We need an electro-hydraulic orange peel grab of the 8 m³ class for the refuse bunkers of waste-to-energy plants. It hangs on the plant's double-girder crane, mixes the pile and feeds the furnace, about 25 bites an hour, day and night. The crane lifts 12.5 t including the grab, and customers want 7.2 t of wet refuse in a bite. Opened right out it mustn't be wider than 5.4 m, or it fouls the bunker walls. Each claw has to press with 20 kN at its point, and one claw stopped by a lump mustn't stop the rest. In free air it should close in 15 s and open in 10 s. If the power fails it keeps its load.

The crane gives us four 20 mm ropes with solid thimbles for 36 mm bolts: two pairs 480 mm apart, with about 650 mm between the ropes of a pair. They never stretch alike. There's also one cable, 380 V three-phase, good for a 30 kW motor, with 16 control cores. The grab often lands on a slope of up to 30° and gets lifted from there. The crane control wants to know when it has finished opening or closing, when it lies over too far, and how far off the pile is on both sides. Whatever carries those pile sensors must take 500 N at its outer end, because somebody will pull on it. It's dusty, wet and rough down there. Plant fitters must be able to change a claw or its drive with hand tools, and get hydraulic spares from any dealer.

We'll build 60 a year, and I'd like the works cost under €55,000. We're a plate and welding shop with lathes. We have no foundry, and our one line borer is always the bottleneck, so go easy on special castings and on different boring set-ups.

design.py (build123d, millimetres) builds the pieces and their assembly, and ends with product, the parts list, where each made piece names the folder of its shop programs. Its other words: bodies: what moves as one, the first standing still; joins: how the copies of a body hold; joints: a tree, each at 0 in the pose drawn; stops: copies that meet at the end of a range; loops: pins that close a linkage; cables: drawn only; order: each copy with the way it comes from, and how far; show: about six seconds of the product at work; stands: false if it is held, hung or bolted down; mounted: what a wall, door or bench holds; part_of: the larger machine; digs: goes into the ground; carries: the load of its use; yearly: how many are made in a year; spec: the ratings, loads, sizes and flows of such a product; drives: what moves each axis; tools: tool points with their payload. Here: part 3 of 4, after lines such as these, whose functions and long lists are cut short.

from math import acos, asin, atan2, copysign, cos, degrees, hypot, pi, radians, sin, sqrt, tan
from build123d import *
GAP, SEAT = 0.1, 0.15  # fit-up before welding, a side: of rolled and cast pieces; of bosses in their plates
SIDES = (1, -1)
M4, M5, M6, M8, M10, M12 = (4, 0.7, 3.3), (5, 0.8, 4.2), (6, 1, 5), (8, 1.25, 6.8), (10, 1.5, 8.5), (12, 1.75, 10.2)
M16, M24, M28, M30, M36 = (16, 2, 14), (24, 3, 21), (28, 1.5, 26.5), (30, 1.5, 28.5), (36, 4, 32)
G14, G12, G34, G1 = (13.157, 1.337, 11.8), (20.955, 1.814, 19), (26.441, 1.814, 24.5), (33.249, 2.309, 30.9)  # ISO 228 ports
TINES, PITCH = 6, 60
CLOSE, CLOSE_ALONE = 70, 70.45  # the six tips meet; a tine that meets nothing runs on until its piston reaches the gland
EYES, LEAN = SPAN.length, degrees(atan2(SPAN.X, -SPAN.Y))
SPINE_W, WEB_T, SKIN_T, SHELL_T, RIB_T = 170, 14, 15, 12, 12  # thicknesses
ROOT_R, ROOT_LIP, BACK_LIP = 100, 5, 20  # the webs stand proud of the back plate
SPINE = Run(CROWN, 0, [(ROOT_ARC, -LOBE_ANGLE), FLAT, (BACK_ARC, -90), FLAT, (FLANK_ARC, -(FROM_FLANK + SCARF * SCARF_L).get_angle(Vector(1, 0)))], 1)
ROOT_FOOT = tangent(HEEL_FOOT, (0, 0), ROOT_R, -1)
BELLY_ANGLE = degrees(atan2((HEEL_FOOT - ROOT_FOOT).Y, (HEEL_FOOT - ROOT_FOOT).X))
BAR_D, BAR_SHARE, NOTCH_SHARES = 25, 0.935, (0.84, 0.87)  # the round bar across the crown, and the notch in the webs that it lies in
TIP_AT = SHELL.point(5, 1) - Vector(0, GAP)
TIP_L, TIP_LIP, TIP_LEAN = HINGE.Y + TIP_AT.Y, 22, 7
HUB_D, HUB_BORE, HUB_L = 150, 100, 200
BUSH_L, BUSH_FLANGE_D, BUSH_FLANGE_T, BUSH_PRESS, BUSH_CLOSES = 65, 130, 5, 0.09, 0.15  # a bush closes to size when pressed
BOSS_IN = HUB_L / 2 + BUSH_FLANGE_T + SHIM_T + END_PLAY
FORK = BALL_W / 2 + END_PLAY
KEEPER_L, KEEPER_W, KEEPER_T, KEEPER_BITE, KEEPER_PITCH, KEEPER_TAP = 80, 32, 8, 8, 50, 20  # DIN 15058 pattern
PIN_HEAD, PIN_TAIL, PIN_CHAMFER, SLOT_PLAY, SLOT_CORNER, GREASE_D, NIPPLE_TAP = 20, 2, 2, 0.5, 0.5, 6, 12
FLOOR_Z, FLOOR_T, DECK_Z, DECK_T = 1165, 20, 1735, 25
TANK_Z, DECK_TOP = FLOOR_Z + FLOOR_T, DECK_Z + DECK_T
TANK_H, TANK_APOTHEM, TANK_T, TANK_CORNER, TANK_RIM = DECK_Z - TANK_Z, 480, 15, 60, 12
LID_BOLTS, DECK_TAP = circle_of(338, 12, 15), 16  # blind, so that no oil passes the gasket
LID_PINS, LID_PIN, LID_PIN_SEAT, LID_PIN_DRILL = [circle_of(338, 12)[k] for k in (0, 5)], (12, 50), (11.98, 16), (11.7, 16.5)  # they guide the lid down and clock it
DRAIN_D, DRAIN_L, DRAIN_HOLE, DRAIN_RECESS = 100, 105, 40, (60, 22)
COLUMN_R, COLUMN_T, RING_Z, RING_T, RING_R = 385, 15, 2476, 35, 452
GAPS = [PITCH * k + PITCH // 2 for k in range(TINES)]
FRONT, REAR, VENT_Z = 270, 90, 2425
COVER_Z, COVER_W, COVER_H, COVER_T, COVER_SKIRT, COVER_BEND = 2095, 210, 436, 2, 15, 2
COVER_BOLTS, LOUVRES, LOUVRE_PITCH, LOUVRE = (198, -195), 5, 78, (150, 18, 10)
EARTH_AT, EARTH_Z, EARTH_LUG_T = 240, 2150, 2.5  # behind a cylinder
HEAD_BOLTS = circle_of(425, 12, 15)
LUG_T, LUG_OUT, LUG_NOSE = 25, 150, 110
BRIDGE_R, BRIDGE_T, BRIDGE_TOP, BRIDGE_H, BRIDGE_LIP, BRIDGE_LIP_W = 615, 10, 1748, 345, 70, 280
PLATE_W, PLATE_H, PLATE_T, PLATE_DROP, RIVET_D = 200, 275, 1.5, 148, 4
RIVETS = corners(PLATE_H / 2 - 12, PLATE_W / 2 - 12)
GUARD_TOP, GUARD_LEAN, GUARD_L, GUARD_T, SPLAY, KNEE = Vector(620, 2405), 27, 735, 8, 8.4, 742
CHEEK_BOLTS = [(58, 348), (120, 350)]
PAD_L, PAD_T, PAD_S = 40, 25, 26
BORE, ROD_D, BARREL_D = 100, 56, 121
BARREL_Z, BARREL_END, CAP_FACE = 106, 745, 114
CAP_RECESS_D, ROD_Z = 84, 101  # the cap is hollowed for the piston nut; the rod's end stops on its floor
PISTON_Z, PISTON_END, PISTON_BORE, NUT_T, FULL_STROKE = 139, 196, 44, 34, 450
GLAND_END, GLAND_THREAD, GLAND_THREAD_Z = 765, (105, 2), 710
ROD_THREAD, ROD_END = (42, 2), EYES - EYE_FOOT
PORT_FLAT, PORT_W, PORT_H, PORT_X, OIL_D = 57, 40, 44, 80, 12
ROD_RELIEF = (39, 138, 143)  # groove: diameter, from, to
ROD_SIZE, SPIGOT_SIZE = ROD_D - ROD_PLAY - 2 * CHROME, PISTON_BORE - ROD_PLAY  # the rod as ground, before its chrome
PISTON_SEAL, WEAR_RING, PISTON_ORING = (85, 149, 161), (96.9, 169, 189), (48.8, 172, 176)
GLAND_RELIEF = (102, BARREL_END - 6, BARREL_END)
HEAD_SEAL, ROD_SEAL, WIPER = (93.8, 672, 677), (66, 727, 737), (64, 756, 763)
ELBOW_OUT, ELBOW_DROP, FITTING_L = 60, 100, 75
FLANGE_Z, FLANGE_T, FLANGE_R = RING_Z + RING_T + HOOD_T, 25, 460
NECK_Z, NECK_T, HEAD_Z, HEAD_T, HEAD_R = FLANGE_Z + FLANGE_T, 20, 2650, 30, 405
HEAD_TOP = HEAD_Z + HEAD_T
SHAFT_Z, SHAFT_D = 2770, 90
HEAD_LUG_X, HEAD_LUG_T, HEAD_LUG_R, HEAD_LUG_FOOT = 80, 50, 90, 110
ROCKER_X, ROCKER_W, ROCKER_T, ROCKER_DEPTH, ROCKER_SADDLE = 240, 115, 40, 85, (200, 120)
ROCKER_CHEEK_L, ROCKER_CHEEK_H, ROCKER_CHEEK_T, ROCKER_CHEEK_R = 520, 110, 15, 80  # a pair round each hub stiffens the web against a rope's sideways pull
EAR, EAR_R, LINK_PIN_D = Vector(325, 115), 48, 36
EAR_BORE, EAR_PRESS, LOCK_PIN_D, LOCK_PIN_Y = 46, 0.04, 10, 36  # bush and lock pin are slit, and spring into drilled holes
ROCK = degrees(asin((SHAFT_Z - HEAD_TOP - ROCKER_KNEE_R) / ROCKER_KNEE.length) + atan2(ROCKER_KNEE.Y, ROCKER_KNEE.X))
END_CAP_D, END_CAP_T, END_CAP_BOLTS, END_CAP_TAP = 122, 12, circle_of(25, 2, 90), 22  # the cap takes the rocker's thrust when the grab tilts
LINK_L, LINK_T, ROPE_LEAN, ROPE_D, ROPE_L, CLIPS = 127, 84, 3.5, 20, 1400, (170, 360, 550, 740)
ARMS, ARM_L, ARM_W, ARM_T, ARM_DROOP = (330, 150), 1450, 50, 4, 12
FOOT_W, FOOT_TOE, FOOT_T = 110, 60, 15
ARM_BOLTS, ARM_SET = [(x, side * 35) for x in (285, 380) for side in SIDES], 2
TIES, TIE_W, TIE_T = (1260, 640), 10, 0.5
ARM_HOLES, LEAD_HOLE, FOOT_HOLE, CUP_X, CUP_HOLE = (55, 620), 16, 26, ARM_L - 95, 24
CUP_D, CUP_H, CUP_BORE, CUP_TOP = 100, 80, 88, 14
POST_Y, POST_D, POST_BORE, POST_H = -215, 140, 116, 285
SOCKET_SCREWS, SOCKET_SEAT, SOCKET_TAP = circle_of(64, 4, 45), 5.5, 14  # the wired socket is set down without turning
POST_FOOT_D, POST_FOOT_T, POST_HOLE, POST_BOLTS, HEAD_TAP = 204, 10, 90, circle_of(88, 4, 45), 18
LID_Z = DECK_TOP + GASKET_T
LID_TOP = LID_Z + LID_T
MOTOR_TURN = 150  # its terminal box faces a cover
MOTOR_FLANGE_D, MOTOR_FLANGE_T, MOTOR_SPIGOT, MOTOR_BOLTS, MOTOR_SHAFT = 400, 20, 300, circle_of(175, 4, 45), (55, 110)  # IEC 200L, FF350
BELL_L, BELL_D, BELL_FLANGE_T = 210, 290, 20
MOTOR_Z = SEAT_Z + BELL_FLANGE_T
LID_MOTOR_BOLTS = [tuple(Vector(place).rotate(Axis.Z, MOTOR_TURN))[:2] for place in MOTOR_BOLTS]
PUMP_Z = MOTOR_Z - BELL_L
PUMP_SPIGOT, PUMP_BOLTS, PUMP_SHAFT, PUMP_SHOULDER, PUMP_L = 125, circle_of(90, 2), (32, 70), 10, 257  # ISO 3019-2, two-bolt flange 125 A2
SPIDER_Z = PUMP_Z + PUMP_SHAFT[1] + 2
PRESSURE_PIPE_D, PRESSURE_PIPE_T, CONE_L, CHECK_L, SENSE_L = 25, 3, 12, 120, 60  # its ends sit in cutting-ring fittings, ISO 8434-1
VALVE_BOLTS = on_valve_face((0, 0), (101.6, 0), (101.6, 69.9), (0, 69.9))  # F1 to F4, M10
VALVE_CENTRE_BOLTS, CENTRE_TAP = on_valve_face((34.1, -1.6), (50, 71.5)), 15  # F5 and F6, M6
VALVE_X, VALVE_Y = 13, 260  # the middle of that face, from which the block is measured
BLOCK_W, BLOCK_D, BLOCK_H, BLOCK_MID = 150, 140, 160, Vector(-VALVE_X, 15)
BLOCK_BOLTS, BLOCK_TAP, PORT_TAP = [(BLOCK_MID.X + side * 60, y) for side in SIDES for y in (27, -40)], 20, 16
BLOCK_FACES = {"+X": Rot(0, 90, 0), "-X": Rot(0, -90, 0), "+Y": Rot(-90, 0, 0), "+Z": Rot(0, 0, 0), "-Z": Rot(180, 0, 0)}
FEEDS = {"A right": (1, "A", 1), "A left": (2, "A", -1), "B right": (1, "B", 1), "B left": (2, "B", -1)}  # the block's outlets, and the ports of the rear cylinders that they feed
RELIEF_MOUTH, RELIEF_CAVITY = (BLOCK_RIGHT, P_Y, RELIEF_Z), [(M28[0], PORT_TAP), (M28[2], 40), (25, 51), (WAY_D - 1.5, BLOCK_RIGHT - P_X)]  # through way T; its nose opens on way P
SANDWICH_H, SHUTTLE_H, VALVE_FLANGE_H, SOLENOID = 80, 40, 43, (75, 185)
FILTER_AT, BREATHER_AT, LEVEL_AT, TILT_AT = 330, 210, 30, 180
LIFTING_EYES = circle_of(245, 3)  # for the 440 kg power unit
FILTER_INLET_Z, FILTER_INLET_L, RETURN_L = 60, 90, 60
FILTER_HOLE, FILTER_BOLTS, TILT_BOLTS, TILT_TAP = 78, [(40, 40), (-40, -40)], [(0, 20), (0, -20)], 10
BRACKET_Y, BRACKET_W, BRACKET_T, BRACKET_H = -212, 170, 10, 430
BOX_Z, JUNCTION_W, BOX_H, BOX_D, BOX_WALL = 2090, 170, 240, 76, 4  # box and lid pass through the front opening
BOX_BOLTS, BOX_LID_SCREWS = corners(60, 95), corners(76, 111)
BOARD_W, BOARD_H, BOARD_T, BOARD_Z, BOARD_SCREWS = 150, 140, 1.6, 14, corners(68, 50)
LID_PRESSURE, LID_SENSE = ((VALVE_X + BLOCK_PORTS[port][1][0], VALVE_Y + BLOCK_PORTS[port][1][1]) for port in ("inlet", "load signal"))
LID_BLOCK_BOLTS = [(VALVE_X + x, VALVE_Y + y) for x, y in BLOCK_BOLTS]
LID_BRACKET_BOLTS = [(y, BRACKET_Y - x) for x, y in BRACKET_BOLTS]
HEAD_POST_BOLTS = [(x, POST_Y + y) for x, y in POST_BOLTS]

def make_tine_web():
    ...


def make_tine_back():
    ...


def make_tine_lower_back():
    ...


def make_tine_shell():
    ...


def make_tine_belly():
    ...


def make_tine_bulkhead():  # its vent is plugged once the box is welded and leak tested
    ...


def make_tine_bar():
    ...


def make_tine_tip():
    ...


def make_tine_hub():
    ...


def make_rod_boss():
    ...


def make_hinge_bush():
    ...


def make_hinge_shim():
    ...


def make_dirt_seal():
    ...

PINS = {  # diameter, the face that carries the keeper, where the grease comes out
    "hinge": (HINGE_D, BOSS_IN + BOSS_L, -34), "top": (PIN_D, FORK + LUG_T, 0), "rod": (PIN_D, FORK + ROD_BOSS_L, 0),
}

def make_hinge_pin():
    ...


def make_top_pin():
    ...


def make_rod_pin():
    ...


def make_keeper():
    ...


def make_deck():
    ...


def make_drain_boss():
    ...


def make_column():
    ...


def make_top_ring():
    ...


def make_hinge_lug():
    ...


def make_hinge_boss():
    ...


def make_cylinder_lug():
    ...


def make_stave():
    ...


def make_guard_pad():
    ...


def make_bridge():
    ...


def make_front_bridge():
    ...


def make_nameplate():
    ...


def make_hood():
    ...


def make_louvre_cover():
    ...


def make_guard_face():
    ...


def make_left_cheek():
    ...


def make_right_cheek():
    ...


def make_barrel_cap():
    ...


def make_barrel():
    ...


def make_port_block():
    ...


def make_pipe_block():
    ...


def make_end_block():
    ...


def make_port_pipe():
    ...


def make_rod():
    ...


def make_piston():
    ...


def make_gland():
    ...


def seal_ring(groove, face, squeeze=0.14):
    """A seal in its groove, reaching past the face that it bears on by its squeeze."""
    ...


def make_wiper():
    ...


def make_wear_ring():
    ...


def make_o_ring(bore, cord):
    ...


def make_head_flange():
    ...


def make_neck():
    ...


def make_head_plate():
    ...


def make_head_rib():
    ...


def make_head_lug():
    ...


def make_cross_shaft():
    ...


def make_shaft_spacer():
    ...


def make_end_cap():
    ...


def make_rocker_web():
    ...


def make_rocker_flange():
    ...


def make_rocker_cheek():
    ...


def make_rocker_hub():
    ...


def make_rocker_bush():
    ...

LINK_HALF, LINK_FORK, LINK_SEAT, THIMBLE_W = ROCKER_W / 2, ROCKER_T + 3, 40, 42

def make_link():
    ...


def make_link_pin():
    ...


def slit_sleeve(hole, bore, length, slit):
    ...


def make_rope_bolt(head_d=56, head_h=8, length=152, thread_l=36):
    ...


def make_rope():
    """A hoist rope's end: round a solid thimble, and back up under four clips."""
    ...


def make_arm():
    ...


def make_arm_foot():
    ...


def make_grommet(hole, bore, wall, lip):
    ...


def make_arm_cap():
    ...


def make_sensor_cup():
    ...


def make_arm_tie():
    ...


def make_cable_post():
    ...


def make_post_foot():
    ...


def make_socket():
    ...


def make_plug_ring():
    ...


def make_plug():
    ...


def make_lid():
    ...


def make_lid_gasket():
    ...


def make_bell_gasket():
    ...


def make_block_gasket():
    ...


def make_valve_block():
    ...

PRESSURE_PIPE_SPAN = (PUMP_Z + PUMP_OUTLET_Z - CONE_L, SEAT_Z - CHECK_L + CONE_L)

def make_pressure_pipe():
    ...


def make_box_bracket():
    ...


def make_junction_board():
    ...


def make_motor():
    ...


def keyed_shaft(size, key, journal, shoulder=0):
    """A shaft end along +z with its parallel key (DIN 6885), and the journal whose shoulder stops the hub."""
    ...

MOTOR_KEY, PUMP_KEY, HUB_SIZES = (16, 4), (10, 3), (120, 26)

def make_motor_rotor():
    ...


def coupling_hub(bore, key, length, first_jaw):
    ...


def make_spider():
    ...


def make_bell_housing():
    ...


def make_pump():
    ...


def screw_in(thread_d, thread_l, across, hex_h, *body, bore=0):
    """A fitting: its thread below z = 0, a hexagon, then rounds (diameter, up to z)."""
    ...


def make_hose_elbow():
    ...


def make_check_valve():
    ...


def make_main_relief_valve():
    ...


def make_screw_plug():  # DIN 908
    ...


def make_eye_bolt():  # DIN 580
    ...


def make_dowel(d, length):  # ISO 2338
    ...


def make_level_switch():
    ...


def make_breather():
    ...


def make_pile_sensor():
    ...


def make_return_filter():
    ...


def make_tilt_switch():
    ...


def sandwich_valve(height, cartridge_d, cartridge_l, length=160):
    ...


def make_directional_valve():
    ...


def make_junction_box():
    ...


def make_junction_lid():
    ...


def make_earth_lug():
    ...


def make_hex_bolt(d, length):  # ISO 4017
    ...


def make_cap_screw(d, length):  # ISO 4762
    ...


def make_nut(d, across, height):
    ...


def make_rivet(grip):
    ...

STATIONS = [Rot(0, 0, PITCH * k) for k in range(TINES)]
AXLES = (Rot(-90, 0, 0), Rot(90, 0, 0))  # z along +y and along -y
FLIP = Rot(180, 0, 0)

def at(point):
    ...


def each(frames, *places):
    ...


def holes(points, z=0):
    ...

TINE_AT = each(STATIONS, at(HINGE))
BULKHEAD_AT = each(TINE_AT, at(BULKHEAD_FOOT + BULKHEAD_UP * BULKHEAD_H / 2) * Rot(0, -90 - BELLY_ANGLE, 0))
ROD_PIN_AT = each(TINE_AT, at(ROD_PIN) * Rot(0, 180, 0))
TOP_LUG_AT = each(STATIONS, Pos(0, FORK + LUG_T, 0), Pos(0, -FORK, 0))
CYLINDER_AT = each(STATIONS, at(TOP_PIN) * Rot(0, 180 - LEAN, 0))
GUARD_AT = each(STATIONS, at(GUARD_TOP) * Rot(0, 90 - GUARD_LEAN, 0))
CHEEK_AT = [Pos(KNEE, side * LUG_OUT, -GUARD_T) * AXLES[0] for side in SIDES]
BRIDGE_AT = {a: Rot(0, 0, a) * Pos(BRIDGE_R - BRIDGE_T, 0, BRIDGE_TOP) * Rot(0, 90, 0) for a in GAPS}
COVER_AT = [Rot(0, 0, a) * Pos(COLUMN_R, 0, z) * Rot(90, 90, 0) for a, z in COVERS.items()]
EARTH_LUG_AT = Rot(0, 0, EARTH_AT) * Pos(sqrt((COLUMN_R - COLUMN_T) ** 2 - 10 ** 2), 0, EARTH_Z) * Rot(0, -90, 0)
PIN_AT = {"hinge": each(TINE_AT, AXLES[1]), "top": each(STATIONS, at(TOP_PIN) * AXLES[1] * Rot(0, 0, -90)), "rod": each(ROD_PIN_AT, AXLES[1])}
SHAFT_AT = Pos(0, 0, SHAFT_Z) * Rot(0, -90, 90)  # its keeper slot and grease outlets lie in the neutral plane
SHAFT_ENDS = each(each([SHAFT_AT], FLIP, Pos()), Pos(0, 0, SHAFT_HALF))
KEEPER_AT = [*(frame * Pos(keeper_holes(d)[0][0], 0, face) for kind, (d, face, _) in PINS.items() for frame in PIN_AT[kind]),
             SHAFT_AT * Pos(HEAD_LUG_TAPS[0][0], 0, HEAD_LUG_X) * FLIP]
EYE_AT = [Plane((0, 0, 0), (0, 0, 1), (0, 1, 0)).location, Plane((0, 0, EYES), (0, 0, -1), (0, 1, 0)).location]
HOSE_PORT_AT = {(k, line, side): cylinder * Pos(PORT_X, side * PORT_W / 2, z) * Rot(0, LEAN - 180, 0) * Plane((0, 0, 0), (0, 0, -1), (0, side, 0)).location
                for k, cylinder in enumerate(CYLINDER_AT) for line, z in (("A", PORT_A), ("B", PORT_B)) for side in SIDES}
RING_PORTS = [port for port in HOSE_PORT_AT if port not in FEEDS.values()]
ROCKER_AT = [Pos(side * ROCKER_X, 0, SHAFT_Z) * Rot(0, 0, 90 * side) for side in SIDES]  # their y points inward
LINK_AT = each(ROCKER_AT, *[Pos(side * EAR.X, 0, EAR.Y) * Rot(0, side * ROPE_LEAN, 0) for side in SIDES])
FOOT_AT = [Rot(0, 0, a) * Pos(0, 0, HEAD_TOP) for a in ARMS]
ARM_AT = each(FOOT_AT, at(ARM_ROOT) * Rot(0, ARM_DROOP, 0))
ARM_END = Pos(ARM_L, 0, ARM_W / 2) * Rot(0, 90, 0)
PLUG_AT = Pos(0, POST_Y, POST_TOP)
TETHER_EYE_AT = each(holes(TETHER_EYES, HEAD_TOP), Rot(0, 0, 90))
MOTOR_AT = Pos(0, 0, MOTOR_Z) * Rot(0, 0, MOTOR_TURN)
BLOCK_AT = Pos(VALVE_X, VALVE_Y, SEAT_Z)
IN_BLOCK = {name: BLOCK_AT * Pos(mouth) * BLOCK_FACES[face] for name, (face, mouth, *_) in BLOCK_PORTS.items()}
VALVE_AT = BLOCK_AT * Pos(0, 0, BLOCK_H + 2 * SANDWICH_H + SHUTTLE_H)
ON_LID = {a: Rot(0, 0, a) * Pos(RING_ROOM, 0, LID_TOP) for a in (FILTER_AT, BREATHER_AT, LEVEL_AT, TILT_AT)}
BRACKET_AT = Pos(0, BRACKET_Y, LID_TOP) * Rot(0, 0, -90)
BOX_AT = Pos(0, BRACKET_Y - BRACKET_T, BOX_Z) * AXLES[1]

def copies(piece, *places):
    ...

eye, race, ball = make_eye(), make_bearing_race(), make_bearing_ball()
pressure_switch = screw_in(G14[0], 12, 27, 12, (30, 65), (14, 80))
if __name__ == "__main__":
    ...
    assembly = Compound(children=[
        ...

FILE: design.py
        Pos(0, 0, DECK_Z) * make_deck(),  # Deck-1
        Pos(0, 0, FLOOR_Z - DRAIN_L) * make_drain_boss(),  # Drain boss-1
        Pos(0, 0, FLOOR_Z - DRAIN_L + DRAIN_RECESS[1]) * FLIP * screw_in(G1[0], 16, 36, 16),  # Drain plug-1
        Pos(0, 0, DECK_TOP) * make_column(),  # Column-1
        Pos(0, 0, RING_Z) * make_top_ring(),  # Top ring-1
        *copies(make_hinge_lug(), *each(STATIONS, Pos(0, LUG_OUT, 0), Pos(0, LUG_T - LUG_OUT, 0))),  # Hinge lug
        *copies(make_hinge_boss(), *each(each(TINE_AT, *AXLES), Pos(0, 0, BOSS_IN))),  # Hinge boss
        *copies(make_cylinder_lug(), *TOP_LUG_AT),  # Cylinder lug
        *copies(make_stave(), *TOP_LUG_AT),  # Stave
        *copies(make_guard_pad(), *each(GUARD_AT, Pos(PAD_S, 0, -GUARD_T))),  # Guard pad
        *copies(make_bridge(), *[BRIDGE_AT[a] for a in GAPS if a != FRONT]),  # Bridge
        BRIDGE_AT[FRONT] * make_front_bridge(),  # Front bridge-1
        BRIDGE_AT[FRONT] * Pos(PLATE_DROP, 0, BRIDGE_T) * make_nameplate(),  # Nameplate-1
        *copies(make_rivet(BRIDGE_T + PLATE_T), *each([BRIDGE_AT[FRONT] * Pos(PLATE_DROP, 0, BRIDGE_T + PLATE_T)], *holes(RIVETS))),  # Rivet
        *copies(make_louvre_cover(), *COVER_AT),  # Louvre cover
        *copies(make_hex_bolt(10, 16), *each(COVER_AT, *[Pos(0, y, COVER_T) for y in COVER_BOLTS])),  # Cover bolt
        Pos(0, 0, RING_Z + RING_T) * FLIP * make_hood(),  # Hood-1

        *copies(make_guard_face(), *each(GUARD_AT, Pos(0, 0, -GUARD_T))),  # Guard face
        *copies(make_left_cheek(), *each(GUARD_AT, CHEEK_AT[0])),  # Left cheek
        *copies(make_right_cheek(), *each(GUARD_AT, CHEEK_AT[1])),  # Right cheek
        *copies(make_hex_bolt(12, 30), *each(GUARD_AT, Pos(PAD_S, 0, 0), *each(CHEEK_AT[:1], *holes(CHEEK_BOLTS, GUARD_T)), *each(each(CHEEK_AT[1:], *holes(CHEEK_BOLTS, -GUARD_T)), FLIP))),  # Guard bolt

        *copies(make_tine_web(), *each(TINE_AT, Pos(0, SPINE_W / 2, 0), Pos(0, WEB_T - SPINE_W / 2, 0))),  # Tine web
        *copies(make_tine_back(), *TINE_AT),  # Tine back
        *copies(make_tine_lower_back(), *TINE_AT),  # Tine lower back
        *copies(make_tine_shell(), *TINE_AT),  # Tine shell
        *copies(make_tine_belly(), *each(TINE_AT, at(ROOT_FOOT) * Rot(0, -BELLY_ANGLE, 0) * Pos(0, 0, ROOT_LIP))),  # Tine belly
        *copies(make_tine_bulkhead(), *BULKHEAD_AT),  # Tine bulkhead
        *copies(make_screw_plug(), *each(BULKHEAD_AT, Pos(0, 0, RIB_T))),  # Vent plug
        *copies(make_tine_bar(), *each(TINE_AT, at(SPINE.point(0, BAR_SHARE, SKIN_T + ROOT_LIP + BAR_D / 2 + GAP)) * AXLES[0])),  # Tine bar
        *copies(make_tine_tip(), *each(TINE_AT, at(TIP_AT))),  # Tine tip
        *copies(make_tine_hub(), *each(TINE_AT, AXLES[0])),  # Tine hub
        *copies(make_rod_boss(), *each(each(ROD_PIN_AT, *AXLES), Pos(0, 0, FORK))),  # Rod boss
        *copies(make_hinge_bush(), *each(each(TINE_AT, *AXLES), Pos(0, 0, HUB_L / 2 + BUSH_FLANGE_T - BUSH_L))),  # Hinge bush
        *copies(make_hinge_shim(), *each(each(TINE_AT, *AXLES), Pos(0, 0, HUB_L / 2 + BUSH_FLANGE_T))),  # Hinge shim
        *copies(make_dirt_seal(), *each(each(TINE_AT, *AXLES), Pos(0, 0, HUB_L / 2))),  # Dirt seal

        *copies(make_hinge_pin(), *PIN_AT["hinge"]),  # Hinge pin
        *copies(make_top_pin(), *PIN_AT["top"]),  # Top pin
        *copies(make_rod_pin(), *PIN_AT["rod"]),  # Rod pin
        *copies(make_keeper(), *KEEPER_AT),  # Keeper
        *copies(make_hex_bolt(10, 25), *each(KEEPER_AT, *[Pos(0, side * KEEPER_PITCH / 2, KEEPER_T) for side in SIDES])),  # Keeper bolt
        *copies(screw_in(G14[0], 8, 14, 5, (4.5, 10), (6.5, 15)), *[frame * FLIP * Pos(0, 0, face + PIN_TAIL) for kind, (_, face, _) in PINS.items() for frame in PIN_AT[kind]], *SHAFT_ENDS),  # Grease nipple

        *copies(eye, *each(CYLINDER_AT, *EYE_AT)),  # Eye
        *copies(race, *each(CYLINDER_AT, *EYE_AT)),  # Bearing race
        *copies(ball, *each(CYLINDER_AT, *EYE_AT)),  # Bearing ball
        *copies(make_barrel_cap(), *CYLINDER_AT),  # Barrel cap
        *copies(make_barrel(), *CYLINDER_AT),  # Barrel
        *copies(make_port_block(), *CYLINDER_AT),  # Port block
        *copies(make_pipe_block(), *CYLINDER_AT),  # Pipe block
        *copies(make_end_block(), *CYLINDER_AT),  # End block
        *copies(make_port_pipe(), *each(CYLINDER_AT, Pos(PORT_X, 0, 0))),  # Port pipe
        *copies(make_gland(), *CYLINDER_AT),  # Gland
        *copies(seal_ring(HEAD_SEAL, BORE), *CYLINDER_AT),  # Head seal
        *copies(seal_ring(ROD_SEAL, ROD_SIZE), *CYLINDER_AT),  # Rod seal
        *copies(make_wiper(), *CYLINDER_AT),  # Wiper
        *copies(make_rod(), *CYLINDER_AT),  # Rod
        *copies(make_piston(), *CYLINDER_AT),  # Piston
        *copies(make_o_ring(43.5, 3), *each(CYLINDER_AT, Pos(0, 0, sum(PISTON_ORING[1:]) / 2))),  # Piston O-ring
        *copies(seal_ring(PISTON_SEAL, BORE), *CYLINDER_AT),  # Piston seal
        *copies(make_wear_ring(), *CYLINDER_AT),  # Wear ring
        *copies(make_nut(ROD_THREAD[0], 65, NUT_T), *each(CYLINDER_AT, Pos(0, 0, PISTON_Z - NUT_T))),  # Piston nut
        *copies(make_hose_elbow(), *[HOSE_PORT_AT[port] for port in RING_PORTS]),  # Hose elbow

        Pos(0, 0, FLANGE_Z) * make_head_flange(),  # Head flange-1
        Pos(0, 0, NECK_Z) * make_neck(),  # Neck-1
        Pos(0, 0, HEAD_Z) * make_head_rib(),  # Head rib-1
        Pos(0, 0, HEAD_Z) * make_head_plate(),  # Head plate-1
        *copies(make_hex_bolt(24, 60), *holes(HEAD_BOLTS, NECK_Z)),  # Head bolt
        *copies(make_head_lug(), *[Pos(0, 0, SHAFT_Z) * Rot(90, -90 * side, 0) * Pos(0, 0, -HEAD_LUG_X - HEAD_LUG_T) for side in SIDES]),  # Head lug
        SHAFT_AT * make_cross_shaft(),  # Cross shaft-1
        *copies(make_shaft_spacer(), *each(each([SHAFT_AT], FLIP, Pos()), Pos(0, 0, HEAD_LUG_X + HEAD_LUG_T))),  # Shaft spacer
        *copies(make_end_cap(), *SHAFT_ENDS),  # End cap
        *copies(make_hex_bolt(12, 30), *each(SHAFT_ENDS, *holes(END_CAP_BOLTS, END_CAP_T))),  # End cap bolt
        *copies(make_rocker_web(), *ROCKER_AT),  # Rocker web
        *copies(make_rocker_flange(), *each(ROCKER_AT, Pos(), Rot(0, 0, 180))),  # Rocker flange
        *copies(make_rocker_cheek(), *each(ROCKER_AT, Pos(0, ROCKER_T / 2 + ROCKER_CHEEK_T, 0), Pos(0, -ROCKER_T / 2, 0))),  # Rocker cheek
        *copies(make_rocker_hub(), *each(ROCKER_AT, AXLES[0])),  # Rocker hub
        *copies(make_rocker_bush(), *each(ROCKER_AT, AXLES[0])),  # Rocker bush
        *copies(slit_sleeve(EAR_BORE, LINK_PIN_D, ROCKER_T, 2), *each(LINK_AT, AXLES[0])),  # Ear bush
        *copies(make_link(), *LINK_AT),  # Link
        *copies(make_link_pin(), *each(LINK_AT, Pos(0, -LINK_SEAT, 0) * AXLES[1])),  # Link pin
        *copies(slit_sleeve(LOCK_PIN_D, LOCK_PIN_D - 4, 80, 1), *each(LINK_AT, Pos(0, LOCK_PIN_Y, 0) * Rot(0, 90, 0))),  # Lock pin

        *copies(make_rope_bolt(), *each(LINK_AT, Pos(0, -LINK_HALF, LINK_L) * AXLES[1])),  # Rope bolt
        *copies(make_nut(LINK_PIN_D, 55, 31), *each(LINK_AT, Pos(0, LINK_HALF, LINK_L) * AXLES[0])),  # Rope nut
        *copies(make_rope(), *each(LINK_AT, Pos(0, 0, LINK_L))),  # Rope end

        *copies(make_arm_foot(), *FOOT_AT),  # Arm foot
        *copies(make_hex_bolt(12, 30), *each(FOOT_AT, *holes(ARM_BOLTS, FOOT_T))),  # Arm bolt
        *copies(make_arm(), *ARM_AT),  # Arm
        *copies(make_grommet(LEAD_HOLE, 7, ARM_T, 3), *each(ARM_AT, *[Pos(x, 0, 0) for x in ARM_HOLES], ARM_END)),  # Grommet
        *copies(make_arm_cap(), *each(ARM_AT, ARM_END)),  # Arm cap
        *copies(make_arm_tie(), *[frame * Pos(x, 0, 0) for frame, x in zip(ARM_AT, TIES)]),  # Arm tie
        *copies(make_sensor_cup(), *each(ARM_AT, Pos(CUP_X, 0, 0))),  # Sensor cup
        *copies(make_pile_sensor(), *each(ARM_AT, Pos(CUP_X, 0, -CUP_TOP) * FLIP)),  # Pile sensor
        Pos(0, POST_Y, HEAD_TOP) * make_post_foot(),  # Post foot-1
        Pos(0, POST_Y, HEAD_TOP) * make_grommet(POST_HOLE, 76, POST_FOOT_T, 5),  # Post grommet-1
        Pos(0, POST_Y, HEAD_TOP + POST_FOOT_T) * make_cable_post(),  # Cable post-1
        *copies(make_cap_screw(10, 25), *holes(HEAD_POST_BOLTS, HEAD_TOP + POST_FOOT_T)),  # Post screw
        PLUG_AT * make_socket(),  # Socket-1
        *copies(make_cap_screw(6, 16), *each([PLUG_AT], *holes(SOCKET_SCREWS, SOCKET_SEAT))),  # Socket screw
        PLUG_AT * make_plug(),  # Plug-1
        PLUG_AT * make_plug_ring(),  # Plug ring-1
        *copies(make_eye_bolt(), *TETHER_EYE_AT),  # Tether eye

        Pos(0, 0, DECK_TOP) * make_lid_gasket(),  # Lid gasket-1
        Pos(0, 0, LID_Z) * make_lid(),  # Lid-1
        *copies(make_cap_screw(12, 35), *holes(LID_BOLTS, LID_TOP)),  # Lid screw
        *copies(make_dowel(*LID_PIN), *holes(LID_PINS, DECK_TOP - LID_PIN_SEAT[1])),  # Lid pin
        *copies(make_eye_bolt(), *[Pos(x, y, LID_TOP) * Rot(0, 0, degrees(atan2(y, x))) for x, y in LIFTING_EYES]),  # Lifting eye
        Pos(0, 0, LID_TOP) * Rot(0, 0, MOTOR_TURN) * make_bell_gasket(),  # Bell gasket-1
        Pos(0, 0, MOTOR_Z) * make_bell_housing(),  # Bell housing-1
        MOTOR_AT * make_motor(),  # Motor-1
        Pos(0, 0, MOTOR_Z) * FLIP * make_motor_rotor(),  # Motor rotor-1
        *copies(make_hex_bolt(16, 60), *each([MOTOR_AT], *holes(MOTOR_BOLTS, MOTOR_FLANGE_T))),  # Motor bolt
        Pos(0, 0, SPIDER_Z + HUB_SIZES[1]) * FLIP * coupling_hub(MOTOR_SHAFT[0], MOTOR_KEY, MOTOR_Z - SPIDER_Z - HUB_SIZES[1], 60),  # Motor hub-1
        Pos(0, 0, SPIDER_Z) * make_spider(),  # Spider-1
        Pos(0, 0, SPIDER_Z) * coupling_hub(PUMP_SHAFT[0], PUMP_KEY, SPIDER_Z - PUMP_Z - PUMP_SHOULDER, 0),  # Pump hub-1
        Pos(0, 0, PUMP_Z) * make_pump(),  # Pump-1
        Pos(0, 0, PUMP_Z) * keyed_shaft(PUMP_SHAFT, PUMP_KEY, (40, 60), PUMP_SHOULDER),  # Pump shaft-1
        *copies(make_hex_bolt(16, 45), *each(holes(PUMP_BOLTS, PUMP_Z - 20), FLIP)),  # Pump bolt
        Pos(0, 0, PUMP_Z - PUMP_L) * FLIP * screw_in(47.8, 20, 60, 15, (130, 115)),  # Strainer-1
        Pos(VALVE_X, VALVE_Y, LID_TOP) * make_block_gasket(),  # Block gasket-1
        BLOCK_AT * make_valve_block(),  # Valve block-1
        *copies(make_cap_screw(10, 35), *each(holes(LID_BLOCK_BOLTS, LID_Z), FLIP)),  # Block screw
        IN_BLOCK["inlet"] * make_check_valve(),  # Check valve-1
        Pos(*LID_PRESSURE, PRESSURE_PIPE_SPAN[0]) * make_pressure_pipe(),  # Pressure pipe-1
        IN_BLOCK["load signal"] * screw_in(G14[0], 12, 19, 10, (12, 25), (18, SENSE_L), bore=4),  # Signal fitting-1
        BLOCK_AT * Pos(RELIEF_MOUTH) * BLOCK_FACES["+X"] * make_main_relief_valve(),  # Main relief valve-1
        BLOCK_AT * Pos(0, 0, BLOCK_H) * sandwich_valve(SANDWICH_H, 34, 45),  # Relief valve-1
        BLOCK_AT * Pos(0, 0, BLOCK_H + SANDWICH_H) * sandwich_valve(SANDWICH_H, 40, 40),  # Holding valve-1
        BLOCK_AT * Pos(0, 0, BLOCK_H + 2 * SANDWICH_H) * sandwich_valve(SHUTTLE_H, 22, 8),  # Shuttle valve-1
        VALVE_AT * make_directional_valve(),  # Directional valve-1
        *copies(make_cap_screw(10, 260), *each([VALVE_AT], *holes(VALVE_BOLTS, VALVE_FLANGE_H))),  # Valve screw
        *copies(make_cap_screw(6, 255), *each([VALVE_AT], *holes(VALVE_CENTRE_BOLTS, VALVE_FLANGE_H))),  # Valve centre screw
        *copies(screw_in(G12[0], 12, 27, 14, (20, 24), (32, FITTING_L), bore=13), *[IN_BLOCK[outlet] for outlet in FEEDS], *[HOSE_PORT_AT[port] for port in FEEDS.values()]),  # Feed fitting
        IN_BLOCK["return"] * screw_in(G1[0], 14, 41, 14, (44, RETURN_L), bore=22),  # Return fitting-1
        *copies(make_screw_plug(), IN_BLOCK["A gallery"], IN_BLOCK["B gallery"]),  # Gallery plug
        *copies(screw_in(G14[0], 12, 19, 9, (20, 36)), IN_BLOCK["A gauge"], IN_BLOCK["B gauge"]),  # Test coupling
        IN_BLOCK["closed switch"] * pressure_switch,  # Closed switch-1
        IN_BLOCK["opened switch"] * pressure_switch,  # Opened switch-1
        ON_LID[FILTER_AT] * make_return_filter(),  # Return filter-1
        *copies(make_cap_screw(8, 20), *each([ON_LID[FILTER_AT]], *holes(FILTER_BOLTS, 10))),  # Filter screw
        ON_LID[BREATHER_AT] * make_breather(),  # Breather-1
        ON_LID[LEVEL_AT] * make_level_switch(),  # Level switch-1
        ON_LID[TILT_AT] * make_tilt_switch(),  # Tilt switch-1
        *copies(make_cap_screw(5, 14), *each([ON_LID[TILT_AT]], *holes(TILT_BOLTS, 6))),  # Tilt screw
        BRACKET_AT * make_box_bracket(),  # Box bracket-1
        *copies(make_hex_bolt(8, 20), *holes(LID_BRACKET_BOLTS, LID_TOP + BRACKET_T)),  # Bracket bolt
        BOX_AT * make_junction_box(),  # Junction box-1
        *copies(make_cap_screw(6, 12), *each([BOX_AT], *holes(BOX_BOLTS, BOX_WALL))),  # Box screw
        BOX_AT * Pos(0, 0, BOARD_Z) * make_junction_board(),  # Junction board-1
        *copies(make_cap_screw(4, 8), *each([BOX_AT], *holes(BOARD_SCREWS, BOARD_Z + BOARD_T))),  # Board screw
        BOX_AT * Pos(0, 0, BOX_D) * make_junction_lid(),  # Junction lid-1
        *copies(make_cap_screw(5, 16), *each([BOX_AT], *holes(BOX_LID_SCREWS, BOX_D + BOX_WALL))),  # Junction lid screw
        EARTH_LUG_AT * make_earth_lug(),  # Earth lug-1
        EARTH_LUG_AT * Pos(0, 0, EARTH_LUG_T) * make_hex_bolt(10, 16),  # Earth bolt-1
    ])


# ================================================================ product
S355, S235, ALLOY, RED, ZINC = "structural steel S355", "mild steel S235", "alloy steel 42CrMo4", "#c8163c paint", "zinc steel"
UP, DOWN = [0, 0, 1], [0, 0, -1]


def made(material, finish, *pieces):
    return {name: {"folder": name.lower().replace(" ", "_"), "material": material, "finish": finish} for name in pieces}


def thread(size, start, end, male=True, x=0, y=0):
    return {"male": male, "d": size[0], "pitch": size[1], "from": [x, y, start], "to": [x, y, end]}


def unit(name, finish, material, grams, *threads):
    return {"bought": name, "finish": finish, "material": material, "grams": grams, **({"threads": list(threads)} if threads else {})}


def names(piece, k=0, each_has=1):
    """The copies of a piece that belong to tine, cylinder, rocker or arm number k."""
    return [f"{piece}-{k * each_has + i + 1}" for i in range(each_has)]


def one(piece, k=0):
    return f"{piece}-{k + 1}"


def spot(frame, *point):
    return [round(v, 3) for v in (frame * Pos(*point)).position]


def way(frame, *direction):
    return [round(v, 6) for v in ((frame * Pos(*direction)).position - frame.position).normalized()]


def put(what, direction=None, travel=100):
    return {"put": what if isinstance(what, list) else [what], **({"from": direction, "travel": travel} if direction else {})}


def group(name, *steps):
    return {"group": name, "steps": list(steps)}


def joined(kind, first, *others):
    return [[first, other, kind] for other in others]


MOTOR = "three-phase motor IEC 200L B5, 30 kW 380 V 57 A, 1470 rpm, IP55, with PTC thermal protectors"
PUMP = "axial piston pump 71 cm3, 28 MPa, load sensing with power limiter, stand-by 2 MPa, cut-off at 20 MPa"
BEARING = "spherical plain bearing GE60ES-2RS"
PLUG = "crane cable plug, 4 x 80 A + 16 x 10 A, IP67"
JUNCTION = "die-cast junction box 170 x 240 x 80, IP66, with ten cable glands"
PIECES = {
    **made(S355, RED, "Tank floor", "Tank wall", "Tank rib", "Deck", "Drain boss", "Column", "Top ring", "Hinge lug", "Hinge boss", "Cylinder lug", "Stave", "Guard pad", "Bridge", "Front bridge",
           "Guard face", "Left cheek", "Right cheek", "Tine web", "Tine back", "Tine lower back", "Tine belly", "Tine bulkhead", "Tine bar", "Tine hub", "Rod boss",
           "Eye", "Barrel cap", "Barrel", "Port block", "Pipe block", "End block", "Port pipe", "Head flange", "Neck", "Head rib", "Head plate", "Head lug", "Shaft spacer", "End cap",
           "Rocker web", "Rocker flange", "Rocker hub", "Rocker cheek", "Arm foot", "Sensor cup", "Lid"),
    **made(S235, RED, "Arm", "Arm cap", "Box bracket"),
    **made(S235, ZINC, "Keeper", "Hinge shim"),
    **made(S355, "#4d474e paint", "Cable post", "Post foot"),
    **made("steel DC01", RED, "Hood", "Louvre cover"),
    **made("wear steel 450 HB", RED, "Tine shell"),
    **made(ALLOY, RED, "Tine tip"),
    **made(ALLOY, "blackened steel", "Hinge pin", "Top pin", "Rod pin", "Cross shaft"),
    **made(S355, "chrome", "Rod"),
    **made(S355, "blackened steel", "Pressure pipe"),
    **made("steel C45", "steel", "Piston"),
    **made("steel C45", "blackened steel", "Valve block"),
    **made("ductile iron", "blackened steel", "Gland"),
    **made("phosphor bronze", "bronze", "Hinge bush", "Rocker bush"),
    **made("stainless steel 304", "stainless steel", "Nameplate"),
    **made("rubber NBR", "black rubber", "Lid gasket", "Bell gasket", "Block gasket"),
    **made("FR4", "green plastic", "Junction board"),
    **{name: {"bought": size, "finish": RED} for name, size in {  # the outer bolts are painted over
        "Cover bolt": "ISO4017 M10x16", "Guard bolt": "ISO4017 M12x30", "Keeper bolt": "ISO4017 M10x25", "Head bolt": "ISO4017 M24x60",
        "End cap bolt": "ISO4017 M12x30", "Arm bolt": "ISO4017 M12x30"}.items()},
    **{name: {"bought": size} for name, size in {
        "Earth bolt": "ISO4017 M10x16", "Motor bolt": "ISO4017 M16x60", "Pump bolt": "ISO4017 M16x45", "Bracket bolt": "ISO4017 M8x20", "Post screw": "ISO4762 M10x25", "Lid screw": "ISO4762 M12x35",
        "Block screw": "ISO4762 M10x35", "Socket screw": "ISO4762 M6x16", "Lid pin": "ISO2338 12x50",
        "Filter screw": "ISO4762 M8x20", "Tilt screw": "ISO4762 M5x14", "Box screw": "ISO4762 M6x12",
        "Board screw": "ISO4762 M4x8", "Junction lid screw": "ISO4762 M5x16", "Rivet": "RIVET 4x11.5", "Piston O-ring": "ORING 43.5x3"}.items()},
    "Drain plug": unit("magnetic drain plug G1 with seal", ZINC, "steel", 240, thread(G1, 0, -16)),
    "Dirt seal": unit("pivot dirt seal 127 x 146 x 9", "black rubber", "rubber NBR", 40),
    "Grease nipple": unit("grease nipple DIN 71412 G1/4", ZINC, "steel", 14, thread(G14, 0, -8)),
    "Bearing race": unit(BEARING, "steel", "steel", 500),
    "Bearing ball": unit(BEARING, "steel", "steel", 600),
    "Rod seal": unit("rod U-seal 56 x 66 x 9", "#2456b0 plastic", "TPU", 10),
    "Head seal": unit("static cylinder head seal 100 x 93.8 x 4", "#2456b0 plastic", "TPU", 6),
    "Wiper": unit("rod wiper 56 x 64 x 6, with lip", "#2456b0 plastic", "TPU", 5),
    "Piston seal": unit("double-acting piston seal 100 x 85 x 11", "#e2571e plastic", "TPU", 28),
    "Wear ring": {**unit("split wear ring 100 x 97 x 19", "#b5483a plastic", "PTFE", 18), "flexible": True},
    "Piston nut": unit("all-metal lock nut M42x2, class 10", "blackened steel", "steel", 600, thread(ROD_THREAD, 0, NUT_T, False)),
    "Hose elbow": unit("swivel hose elbow G1/2 with DN12 ferrule, 35 MPa", ZINC, "steel", 380, thread(G12, 0, -12)),
    "Link": unit("forged double clevis link, WLL 8 t", RED, "steel", 8500),
    "Link pin": unit("headed load pin 35 x 95, cross drilled, WLL 8 t", RED, "steel", 860),
    "Lock pin": unit("spring pin ISO 8752 10 x 80", "blackened steel", "steel", 30),
    "Ear bush": unit("hardened tension bush DIN 1498 36 x 46 x 40, greased", "blackened steel", "spring steel", 200),
    "Arm tie": {**unit("stainless cable tie 10 x 0.5", "stainless steel", "stainless steel", 10), "flexible": True},
    "Vent plug": unit("screw plug DIN 908 G1/2 with seal", RED, "steel", 45, thread(G12, 0, -12)),
    "Gallery plug": unit("screw plug DIN 908 G1/2 with seal, 40 MPa", ZINC, "steel", 45, thread(G12, 0, -12)),
    "Lifting eye": unit("eye bolt DIN 580 M12", ZINC, "steel", 180, thread(M12, 0, -20.5)),
    "Tether eye": unit("eye bolt DIN 580 M12", RED, "steel", 180, thread(M12, 0, -20.5)),
    "Rope bolt": unit("clevis bolt M36 x 152", RED, "steel", 1330, thread(M36, -116, -152)),
    "Rope nut": unit("lock nut M36", RED, "steel", 400, thread(M36, 0, 31, False)),
    "Rope end": unit("hoist rope 20 mm on a solid thimble DIN 3091, with four clips", ZINC, "steel", 8000),
    "Grommet": unit("cable grommet 7 x 16 for a 4 mm wall", "black rubber", "rubber EPDM", 3),
    "Post grommet": unit("cable grommet 76 x 90 for a 10 mm wall", "black rubber", "rubber EPDM", 50),
    "Earth lug": unit("tubular cable lug 16 mm2, M10", "tin", "copper", 14),
    "Pile sensor": unit("ultrasonic distance sensor M30, 24 V 1 W, 6 m", "dark grey plastic", "PBT-GF30", 210, thread(M30, 0, 1 - CUP_TOP)),
    "Socket": unit("flanged crane cable socket with seal, 4 x 80 A + 16 x 10 A, IP67", "aluminium", "aluminium", 1500, thread((110, 3), 12, 32)),
    "Plug": unit(PLUG, "#6b6870 paint", "aluminium", 2400),
    "Plug ring": unit(PLUG, "aluminium", "aluminium", 600, thread((110, 3), 12, 32, False)),
    "Bell housing": unit("bell housing PK400, IEC 200 to ISO 3019-2 125 A2", "aluminium", "aluminium", 11000, *[thread(M16, -BELL_L, 30 - BELL_L, False, x, y) for x, y in PUMP_BOLTS]),
    "Motor": unit(MOTOR, "#3d5a7a paint", "cast iron", 170000),
    "Motor rotor": unit(MOTOR, "steel", "steel", 65000),
    "Motor hub": unit("jaw coupling hub size 55, long, bore 55 with keyway", "blackened steel", "cast iron", 7000),
    "Spider": unit("jaw coupling spider size 55, 410 N m", "#e2871e plastic", "TPU", 130),
    "Pump hub": unit("jaw coupling hub size 55, bore 32 with keyway", "blackened steel", "cast iron", 4900),
    "Pump": unit(PUMP, "dark grey paint", "cast iron", 33000, thread((47.8, 2.309), -PUMP_L, 24 - PUMP_L, False)),
    "Pump shaft": unit(PUMP, "steel", "steel", 1100),
    "Strainer": unit("suction strainer G1 1/2, 160 L/min", "stainless steel", "stainless steel", 700, thread((47.8, 2.309), 0, -20)),
    "Check valve": unit("in-line check valve G3/4 with cutting ring for 25 mm pipe, 35 MPa", ZINC, "steel", 900, thread(G34, 0, -14)),
    "Main relief valve": unit("pilot-operated relief cartridge M28x1.5, 200 L/min, set to 23 MPa", ZINC, "steel", 350, thread(M28, 0, 2 - PORT_TAP)),
    "Relief valve": unit("twin relief sandwich valve ISO 4401-07, set to 22 MPa on A and 14 MPa on B", "blackened steel", "cast iron", 9700),
    "Holding valve": unit("load-holding sandwich valve ISO 4401-07: pilot-operated check on A, counterbalance 3:1 set to 7 MPa on B", "blackened steel", "cast iron", 8500),
    "Shuttle valve": unit("load-sensing shuttle sandwich plate ISO 4401-07, A or B to X", "blackened steel", "cast iron", 3900),
    "Directional valve": unit("4/3 solenoid-piloted directional valve ISO 4401-07, internal pilot and drain, A and B to T in the centre, 24 V 30 W", "#3d5a7a paint", "cast iron", 9500),
    "Valve screw": unit("valve stack tie rod M10 x 260 with socket nut, class 12.9", "blackened steel", "steel", 170, thread(M10, -230, -260)),
    "Valve centre screw": unit("valve stack tie rod M6 x 255 with socket nut, class 12.9", "blackened steel", "steel", 58, thread(M6, -230, -255)),
    "Feed fitting": unit("straight swivel hose fitting G1/2 with DN16 ferrule, 28 MPa", ZINC, "steel", 300, thread(G12, 0, -12)),
    "Return fitting": unit("straight hose fitting G1 with DN25 ferrule", ZINC, "steel", 520, thread(G1, 0, -14)),
    "Signal fitting": unit("straight hose fitting G1/4 with DN6 ferrule, 35 MPa", ZINC, "steel", 90, thread(G14, 0, -12)),
    "Test coupling": unit("gauge test coupling G1/4 with cap, 63 MPa", ZINC, "steel", 80, thread(G14, 0, -12)),
    "Closed switch": unit("pressure switch G1/4, set to 18 MPa, 24 V", ZINC, "steel", 300, thread(G14, 0, -12)),
    "Opened switch": unit("pressure switch G1/4, set to 12 MPa, 24 V", ZINC, "steel", 300, thread(G14, 0, -12)),
    "Return filter": unit("tank-top return filter 160 L/min, 10 um, with flange O-ring and clogging switch 24 V", "aluminium", "aluminium", 2200),
    "Breather": unit("filler breather G1 with dipstick and tilt valve", "black plastic", "PA6", 300, thread(G1, 0, -18)),
    "Level switch": unit("oil level and temperature switch G1 with two floats, 24 V", "brass", "brass", 520, thread(G1, 0, -18)),
    "Tilt switch": unit("tilt switch 30 degrees, 24 V 0.5 W", "black plastic", "PBT-GF30", 90),
    "Junction box": unit(JUNCTION, "grey paint", "aluminium", 1700, *[thread(M4, BOARD_Z, BOARD_Z - 9, False, x, y) for x, y in BOARD_SCREWS],
                         *[thread(M5, BOX_D, BOX_D - 15, False, x, y) for x, y in BOX_LID_SCREWS]),
    "Junction lid": unit("lid for junction box 170 x 240, with seal", "grey paint", "aluminium", 440),
}
PIECES["Rod"]["threads"] = [thread(ROD_THREAD, ROD_Z, ROD_RELIEF[1])]
PIECES["Gland"]["threads"] = [thread(GLAND_THREAD, GLAND_THREAD_Z + 2.5, GLAND_RELIEF[1])]
PIECES["Barrel"]["threads"] = [thread(GLAND_THREAD, GLAND_THREAD_Z, BARREL_END, False)]

PRESSURE = 200  # bar
RAM_FORCE = round(PRESSURE / 10 * pi * BORE ** 2 / 4, -3)
TIPS = [spot(frame * at(TIP_AT), 0, 0, -TIP_L) for frame in TINE_AT]
BODIES, JOINTS, LOOPS, STOPS, DRIVES = {"frame": ["Tank floor-1"]}, [], [], [], []
# All welds are MAG fillet or bevel welds. Screws and glands are set with thread locker, which also seals the screws and eyes in the lid.
JOINS = [
    *joined("weld", "Tank floor-1", "Drain boss-1", "Tank wall-1", "Tank wall-2"), *joined("weld", "Deck-1", "Tank wall-1", "Tank wall-2", "Column-1"),
    *joined("weld", "Tank wall-1", "Tank wall-2"), *joined("weld", "Column-1", "Top ring-1"), *joined("weld", "Neck-1", "Head flange-1", "Head plate-1"),
    *joined("weld", "Head plate-1", *names("Head lug", 0, 2)), *joined("weld", "Head rib-1", "Head plate-1", "Neck-1"), *joined("weld", "Post foot-1", "Cable post-1"),
    *joined("press", "Motor rotor-1", "Motor hub-1"), *joined("press", "Pump shaft-1", "Pump hub-1"),  # each against its shoulder; their keys carry the torque
    *joined("press", "Deck-1", *names("Lid pin", 0, 2)),
]
BRIDGES = {a: "Front bridge-1" if a == FRONT else one("Bridge", [b for b in GAPS if b != FRONT].index(a)) for a in GAPS}
FRAME_STEPS = [put("Tank floor-1"), put("Drain boss-1", DOWN), put("Tank wall-1", UP), put("Tank wall-2", UP), put(names("Tank rib", 0, 2 * TINES), UP, 560),
               put("Deck-1", UP), put("Column-1", UP), put("Top ring-1", UP)]
BENCH, HANG, CLOSE_UP = [], [], []
FITTINGS = {**dict(zip(RING_PORTS, names("Hose elbow", 0, len(RING_PORTS)))), **dict(zip(FEEDS.values(), names("Feed fitting", 1, len(FEEDS))))}


def pin_parts(kind, k):
    index = list(PINS).index(kind) * TINES + k
    return [one(f"{kind.capitalize()} pin", k), one("Keeper", index), *names("Keeper bolt", index, 2), one("Grease nipple", index)]


def pin_steps(kind, k):
    pin, keeper, *bolts, nipple = pin_parts(kind, k)
    frame, face = PIN_AT[kind][k], PINS[kind][1]
    return [put(pin, way(frame, 0, 0, 1), 2 * face + 10), put(keeper, way(frame, 0, 1, 0), 90), put(bolts, way(frame, 0, 0, 1), 30), put(nipple, way(frame, 0, 0, -1), 15)]


for k, (station, cylinder, guard) in enumerate(zip(STATIONS, CYLINDER_AT, GUARD_AT)):
    n, out, left, right = k + 1, way(station, 1, 0, 0), way(station, 0, 1, 0), way(station, 0, -1, 0)
    rodward, capward, inward = way(cylinder, 0, 0, 1), way(cylinder, 0, 0, -1), way(cylinder, 1, 0, 0)
    (web_a, web_b), lugs, bosses, top_lugs, rod_bosses, bushes, shims, dirt, eyes, races, balls = (names(piece, k, 2) for piece in (
        "Tine web", "Hinge lug", "Hinge boss", "Cylinder lug", "Rod boss", "Hinge bush", "Hinge shim", "Dirt seal", "Eye", "Bearing race", "Bearing ball"))
    back, lower_back, shell, belly, bulkhead, bar, tip, hub = (one("Tine " + piece, k) for piece in ("back", "lower back", "shell", "belly", "bulkhead", "bar", "tip", "hub"))
    barrel, cap, port_block, pipe_block, end_block, pipe, gland, rod, piston, nut, pad, face, vent = (one(piece, k) for piece in (
        "Barrel", "Barrel cap", "Port block", "Pipe block", "End block", "Port pipe", "Gland", "Rod", "Piston", "Piston nut", "Guard pad", "Guard face", "Vent plug"))
    gland_seals, piston_seals = [one(s, k) for s in ("Rod seal", "Wiper", "Head seal")], [one(s, k) for s in ("Piston seal", "Wear ring", "Piston O-ring")]
    cheeks, elbows, guard_bolts = [one("Left cheek", k), one("Right cheek", k)], [FITTINGS[k, line, side] for line in "AB" for side in SIDES], names("Guard bolt", k, 5)

    BODIES[f"tine {n}"] = [web_a, web_b, back, lower_back, shell, belly, bulkhead, vent, bar, tip, hub, *rod_bosses, *bushes, *shims, *dirt, *pin_parts("rod", k), balls[1]]
    BODIES[f"barrel {n}"] = [barrel, cap, eyes[0], races[0], port_block, pipe_block, end_block, pipe, gland, *gland_seals, *elbows]
    BODIES[f"rod {n}"] = [rod, eyes[1], races[1], piston, nut, *piston_seals]
    JOINTS += [
        {"name": f"tine {n}", "type": "hinge", "on": "frame", "moves": f"tine {n}", "at": spot(TINE_AT[k], 0, 0, 0), "axis": left, "range": [0, CLOSE_ALONE]},
        {"name": f"swing {n}", "type": "hinge", "on": "frame", "moves": f"barrel {n}", "at": spot(cylinder, 0, 0, 0), "axis": right, "range": [0, 3.9]},
        {"name": f"ram {n}", "type": "slide", "on": f"barrel {n}", "moves": f"rod {n}", "at": spot(cylinder, 0, 0, GLAND_END), "axis": rodward, "range": [0, FULL_STROKE]},
    ]
    LOOPS.append({"between": [f"rod {n}", f"tine {n}"], "at": spot(cylinder, 0, 0, EYES), "axis": left})
    STOPS += [{"joint": f"ram {n}", "at": 0, "between": [rod, cap]}, {"joint": f"ram {n}", "at": FULL_STROKE, "between": [piston, gland]}]
    # 157 kN at the pump's cut-off, 173 kN at the relief valve; its speed is that of all six on 104 L/min. The holding valve is its brake.
    DRIVES.append({"joint": f"ram {n}", "by": [barrel, piston], "rated": RAM_FORCE, "peak": round(1.1 * RAM_FORCE), "speed": 37, "brake": True})

    ribs, staves = names("Tank rib", k, 2), names("Stave", k, 2)
    walls = ["Tank wall-1" if spot(station, TANK_APOTHEM, side * LUG_OUT, 0)[1] > 0 else "Tank wall-2" for side in SIDES]
    for side, wall, rib, lug, boss, top_lug, stave, web, rod_boss, bush in zip(SIDES, walls, ribs, lugs, bosses, top_lugs, staves, (web_a, web_b), rod_bosses, bushes):
        JOINS += [*joined("weld", lug, wall, "Tank floor-1", "Deck-1", boss, BRIDGES[(PITCH * k + side * PITCH // 2) % 360]), *joined("weld", top_lug, "Column-1", "Top ring-1", pad),
                  *joined("weld", stave, top_lug, "Column-1", "Deck-1"),
                  *joined("weld", rib, "Tank floor-1", "Deck-1", wall), *joined("weld", web, back, lower_back, shell, belly, bulkhead, bar, tip, hub, rod_boss), [hub, bush, "press"]]
    JOINS += [*joined("weld", belly, shell, bulkhead), [bulkhead, back, "weld"]]
    JOINS += [*joined("weld", tip, shell, lower_back), [back, lower_back, "weld"], *joined("weld", face, *cheeks), *joined("weld", cap, barrel, eyes[0]), [rod, eyes[1], "weld"],
              *joined("weld", barrel, port_block, pipe_block, end_block), *joined("weld", pipe, pipe_block, end_block), *([eye, race, "press"] for eye, race in zip(eyes, races))]

    FRAME_STEPS += [put(lugs, out), put(bosses[0], left, 70), put(bosses[1], right, 70), put(top_lugs, out), put(staves, out), put(pad, way(guard, 0, 0, 1), 40)]
    BENCH += [
        group(f"tine weldment {n}", put(shell), put(web_b, right, 480), put(belly, left), put(web_a, left, 480), put(bulkhead, way(BULKHEAD_AT[k], 1, 0, 0), 320), put(back, way(station, 1, 0, 1), 400),
              put(lower_back, out), put(hub, left, 220), put(rod_bosses[0], left), put(rod_bosses[1], right), put(tip, DOWN), put(bar, UP)),
        group(f"tine {n}", put(f"@tine weldment {n}"), {"put": [vent], "path": [[20 * v for v in way(BULKHEAD_AT[k], 0, 0, 1)], [-900 * v for v in out]]},
              *[put(piece, direction, 80) for pair in (bushes, shims, dirt) for piece, direction in zip(pair, (left, right))]),
        group(f"oil line {n}", put(pipe_block), put(pipe, rodward, 20), put(end_block, rodward, 20)),
        group(f"barrel {n}", put(barrel), put(cap, capward, 20), put(eyes[0], capward, 20), put(port_block, inward, 20), put(f"@oil line {n}", inward, 20), put([races[0], balls[0]], left, 50)),
        group(f"gland {n}", put(gland), put(gland_seals[0], rodward, 50), put(gland_seals[1], rodward, 20), put(gland_seals[2], capward, 50)),
        group(f"piston {n}", put(piston), put(piston_seals[0], capward, 30), put(piston_seals[1], rodward, 40), put(piston_seals[2], rodward, 30)),
        group(f"rod {n}", put(rod), put(eyes[1], rodward, 20), put([races[1], balls[1]], left, 50), put(f"@gland {n}", capward, 680), put(f"@piston {n}", capward), put(nut, capward, 30)),
        group(f"cylinder {n}", put(f"@barrel {n}"), put(f"@rod {n}", rodward, 660)),
        group(f"guard {n}", put(face), put(cheeks, way(guard, 0, 0, -1), 20)),
    ]
    HANG += [{"put": [f"@cylinder {n}"], "path": [[170 * v for v in rodward], [500 * v for v in out]]}, *pin_steps("top", k), put(f"@tine {n}", out, 500), *pin_steps("hinge", k), *pin_steps("rod", k),
             put(elbows[::2], left, 20), put(elbows[1::2], right, 20)]
    CLOSE_UP += [put(f"@guard {n}", way(station, 1, 0, 0.5), 500), put(guard_bolts[0], way(guard, 0, 0, 1), 35), put(guard_bolts[1:3], left, 35), put(guard_bolts[3:], right, 35)]
FRAME_STEPS += [put(bridge, way(frame, 0, 0, 1), 200) for bridge, frame in zip(BRIDGES.values(), BRIDGE_AT.values())]

HEAD_STEPS, HOIST_STEPS = [], []
for k, (rocker, arm_frame) in enumerate(zip(ROCKER_AT, ARM_AT)):
    n, inward, outward = k + 1, way(rocker, 0, 1, 0), way(rocker, 0, -1, 0)
    web, hub, bush, foot, arm, cap, cup, sensor = (one(piece, k) for piece in ("Rocker web", "Rocker hub", "Rocker bush", "Arm foot", "Arm", "Arm cap", "Sensor cup", "Pile sensor"))
    flanges, cheeks, ears, links, pins, locks, bolts, nuts, ropes = (names(piece, k, 2) for piece in ("Rocker flange", "Rocker cheek", "Ear bush", "Link", "Link pin", "Lock pin", "Rope bolt", "Rope nut", "Rope end"))
    *grommets, end_grommet = names("Grommet", k, 3)
    BODIES[f"rocker {n}"] = [web, hub, bush, *flanges, *cheeks, *ears]
    JOINTS.append({"name": f"rocker {n}", "type": "hinge", "on": "frame", "moves": f"rocker {n}", "at": spot(rocker, 0, 0, 0), "axis": [1, 0, 0], "range": [-round(ROCK, 2), round(ROCK, 2)], "holds_by": "load"})
    STOPS += [{"joint": f"rocker {n}", "at": side * round(ROCK, 2), "between": [flange, "Head plate-1"]} for side, flange in zip(SIDES, flanges if k else flanges[::-1])]
    JOINS += [*joined("weld", web, hub, *flanges, *cheeks), *joined("weld", hub, *cheeks), [hub, bush, "press"], *joined("press", web, *ears), *([link, lock, "press"] for link, lock in zip(links, locks)),
              *joined("weld", arm, foot, cap, cup), [one("Arm tie", k), arm, "tie"]]
    for i, (*link, rope) in enumerate(zip(links, pins, locks, bolts, nuts, ropes), 2 * k + 1):
        BODIES[f"link {i}"], BODIES[f"rope {i}"] = link, [rope]
        JOINTS += [{"name": moves, "type": "hinge", "on": on, "moves": moves, "at": spot(LINK_AT[i - 1], 0, 0, z), "axis": [1, 0, 0], "slack": True}
                   for on, moves, z in ((f"rocker {n}", f"link {i}", 0), (f"link {i}", f"rope {i}", LINK_L))]
    BENCH += [group(f"rocker {n}", put(web), put(hub, outward), put(cheeks[0], inward), put(cheeks[1], outward), put(flanges, DOWN, 30), put([bush, *ears], outward, 130)),
              group(f"arm {n}", put(arm), put(foot, DOWN, 20), put(cap, way(arm_frame, 1, 0, 0), 20), put(cup, DOWN, 20), put([sensor, *grommets], way(arm_frame, 0, 0, -1)),
                    put(end_grommet, way(arm_frame, 1, 0, 0), 20), {"put": [one("Arm tie", k)], "in_place": "tied"})]
    HEAD_STEPS += [put(f"@arm {n}", UP), put(names("Arm bolt", k, 4), UP, 30), put(f"@rocker {n}", UP, 200), put(one("Shaft spacer", k), UP, 200)]
    HOIST_STEPS += [put(one("End cap", k), outward, 20), put([*names("End cap bolt", k, 2), one("Grease nipple", 3 * TINES + k)], outward, 35),
                    put(links, UP, 120), put(pins, outward), *[put(lock, way(frame, side, 0, 0), 90) for lock, frame, side in zip(locks, LINK_AT[2 * k:], SIDES)],
                    put(ropes, UP, 150), put(bolts, outward, 160), put(nuts, inward, 45)]

BODIES["pump shaft"] = ["Motor rotor-1", "Motor hub-1", "Spider-1", "Pump hub-1", "Pump shaft-1"]
JOINTS.append({"name": "pump", "type": "hinge", "on": "frame", "moves": "pump shaft", "at": [0, 0, MOTOR_Z], "axis": UP})
DRIVES.append({"joint": "pump", "by": ["Motor-1", "Motor rotor-1"], "rated": 195, "peak": 430, "speed": 8820})

# Frame, tines, head and rockers are bored, barrels honed, rods chromed and all weldments painted once they are welded; these steps are left out of the order
FORWARD = [0, -1, 0]
ORDER = [
    *FRAME_STEPS, put("Drain plug-1", DOWN, 40), put("Nameplate-1", FORWARD, 20), put(names("Rivet", 0, 4), FORWARD, 20),
    *BENCH,
    group("motor", put(["Motor-1", "Motor rotor-1"]), put("Motor hub-1", DOWN, 120)),
    group("pump", put(["Pump-1", "Pump shaft-1"]), put("Pump hub-1", UP, 70), put("Spider-1", UP, 30), put("Strainer-1", DOWN, 30)),
    group("valves", put("Valve block-1"), put(["Check valve-1", "Signal fitting-1"], DOWN, 20), put("Main relief valve-1", [1, 0, 0], 60), put(["Return fitting-1", "Closed switch-1"], [1, 0, 0], 20),
          put([*names("Gallery plug", 0, 2), "Opened switch-1"], [-1, 0, 0], 20), put("Test coupling-1", UP, 20),
          *[put(f"{valve} valve-1", UP, 20) for valve in ("Relief", "Holding", "Shuttle", "Directional")], put([*names("Valve screw", 0, 4), *names("Valve centre screw", 0, 2)], UP, 270)),
    # Each hub is pressed on its own shaft first; the pump is then offered up, and turned until its jaws find the motor's
    group("power unit", put("Lid-1"), put("Bell gasket-1", UP, 20), put("Bell housing-1", UP, 250), put("@motor", UP, 150),
          *[{"put": [one("Motor bolt", k)], "path": [[0, 0, 62], [x, y, 0]]} for k, (x, y) in enumerate(LID_MOTOR_BOLTS)],
          put("Block gasket-1", UP, 20), put("@valves", UP, 130), put(names("Block screw", 0, 4), DOWN, 40), put("Pressure pipe-1", DOWN, 20),
          put("@pump", DOWN, 110), put(names("Pump bolt", 0, 2), DOWN, 50), put(names("Lifting eye", 0, 3), UP, 30),
          put(["Return filter-1", "Breather-1", "Level switch-1", "Tilt switch-1", "Box bracket-1"], UP, 500),
          put([*names("Filter screw", 0, 2), *names("Tilt screw", 0, 2), *names("Bracket bolt", 0, 2)], UP, 25),
          put("Junction box-1", FORWARD, 20), put(names("Box screw", 0, 4), FORWARD, 90), put("Junction board-1", FORWARD, 90), put(names("Board screw", 0, 4), FORWARD, 90),
          put("Junction lid-1", FORWARD, 20), put(names("Junction lid screw", 0, 4), FORWARD, 20)),
    put(names("Lid pin", 0, 2), UP, 30), put("Lid gasket-1", UP, 800), put("@power unit", UP, 1350), put(names("Lid screw", 0, 12), UP, 50), put("Test coupling-2", [0, 1, 0], 90),
    put(names("Feed fitting", 0, 4), [0, 1, 0], 90),
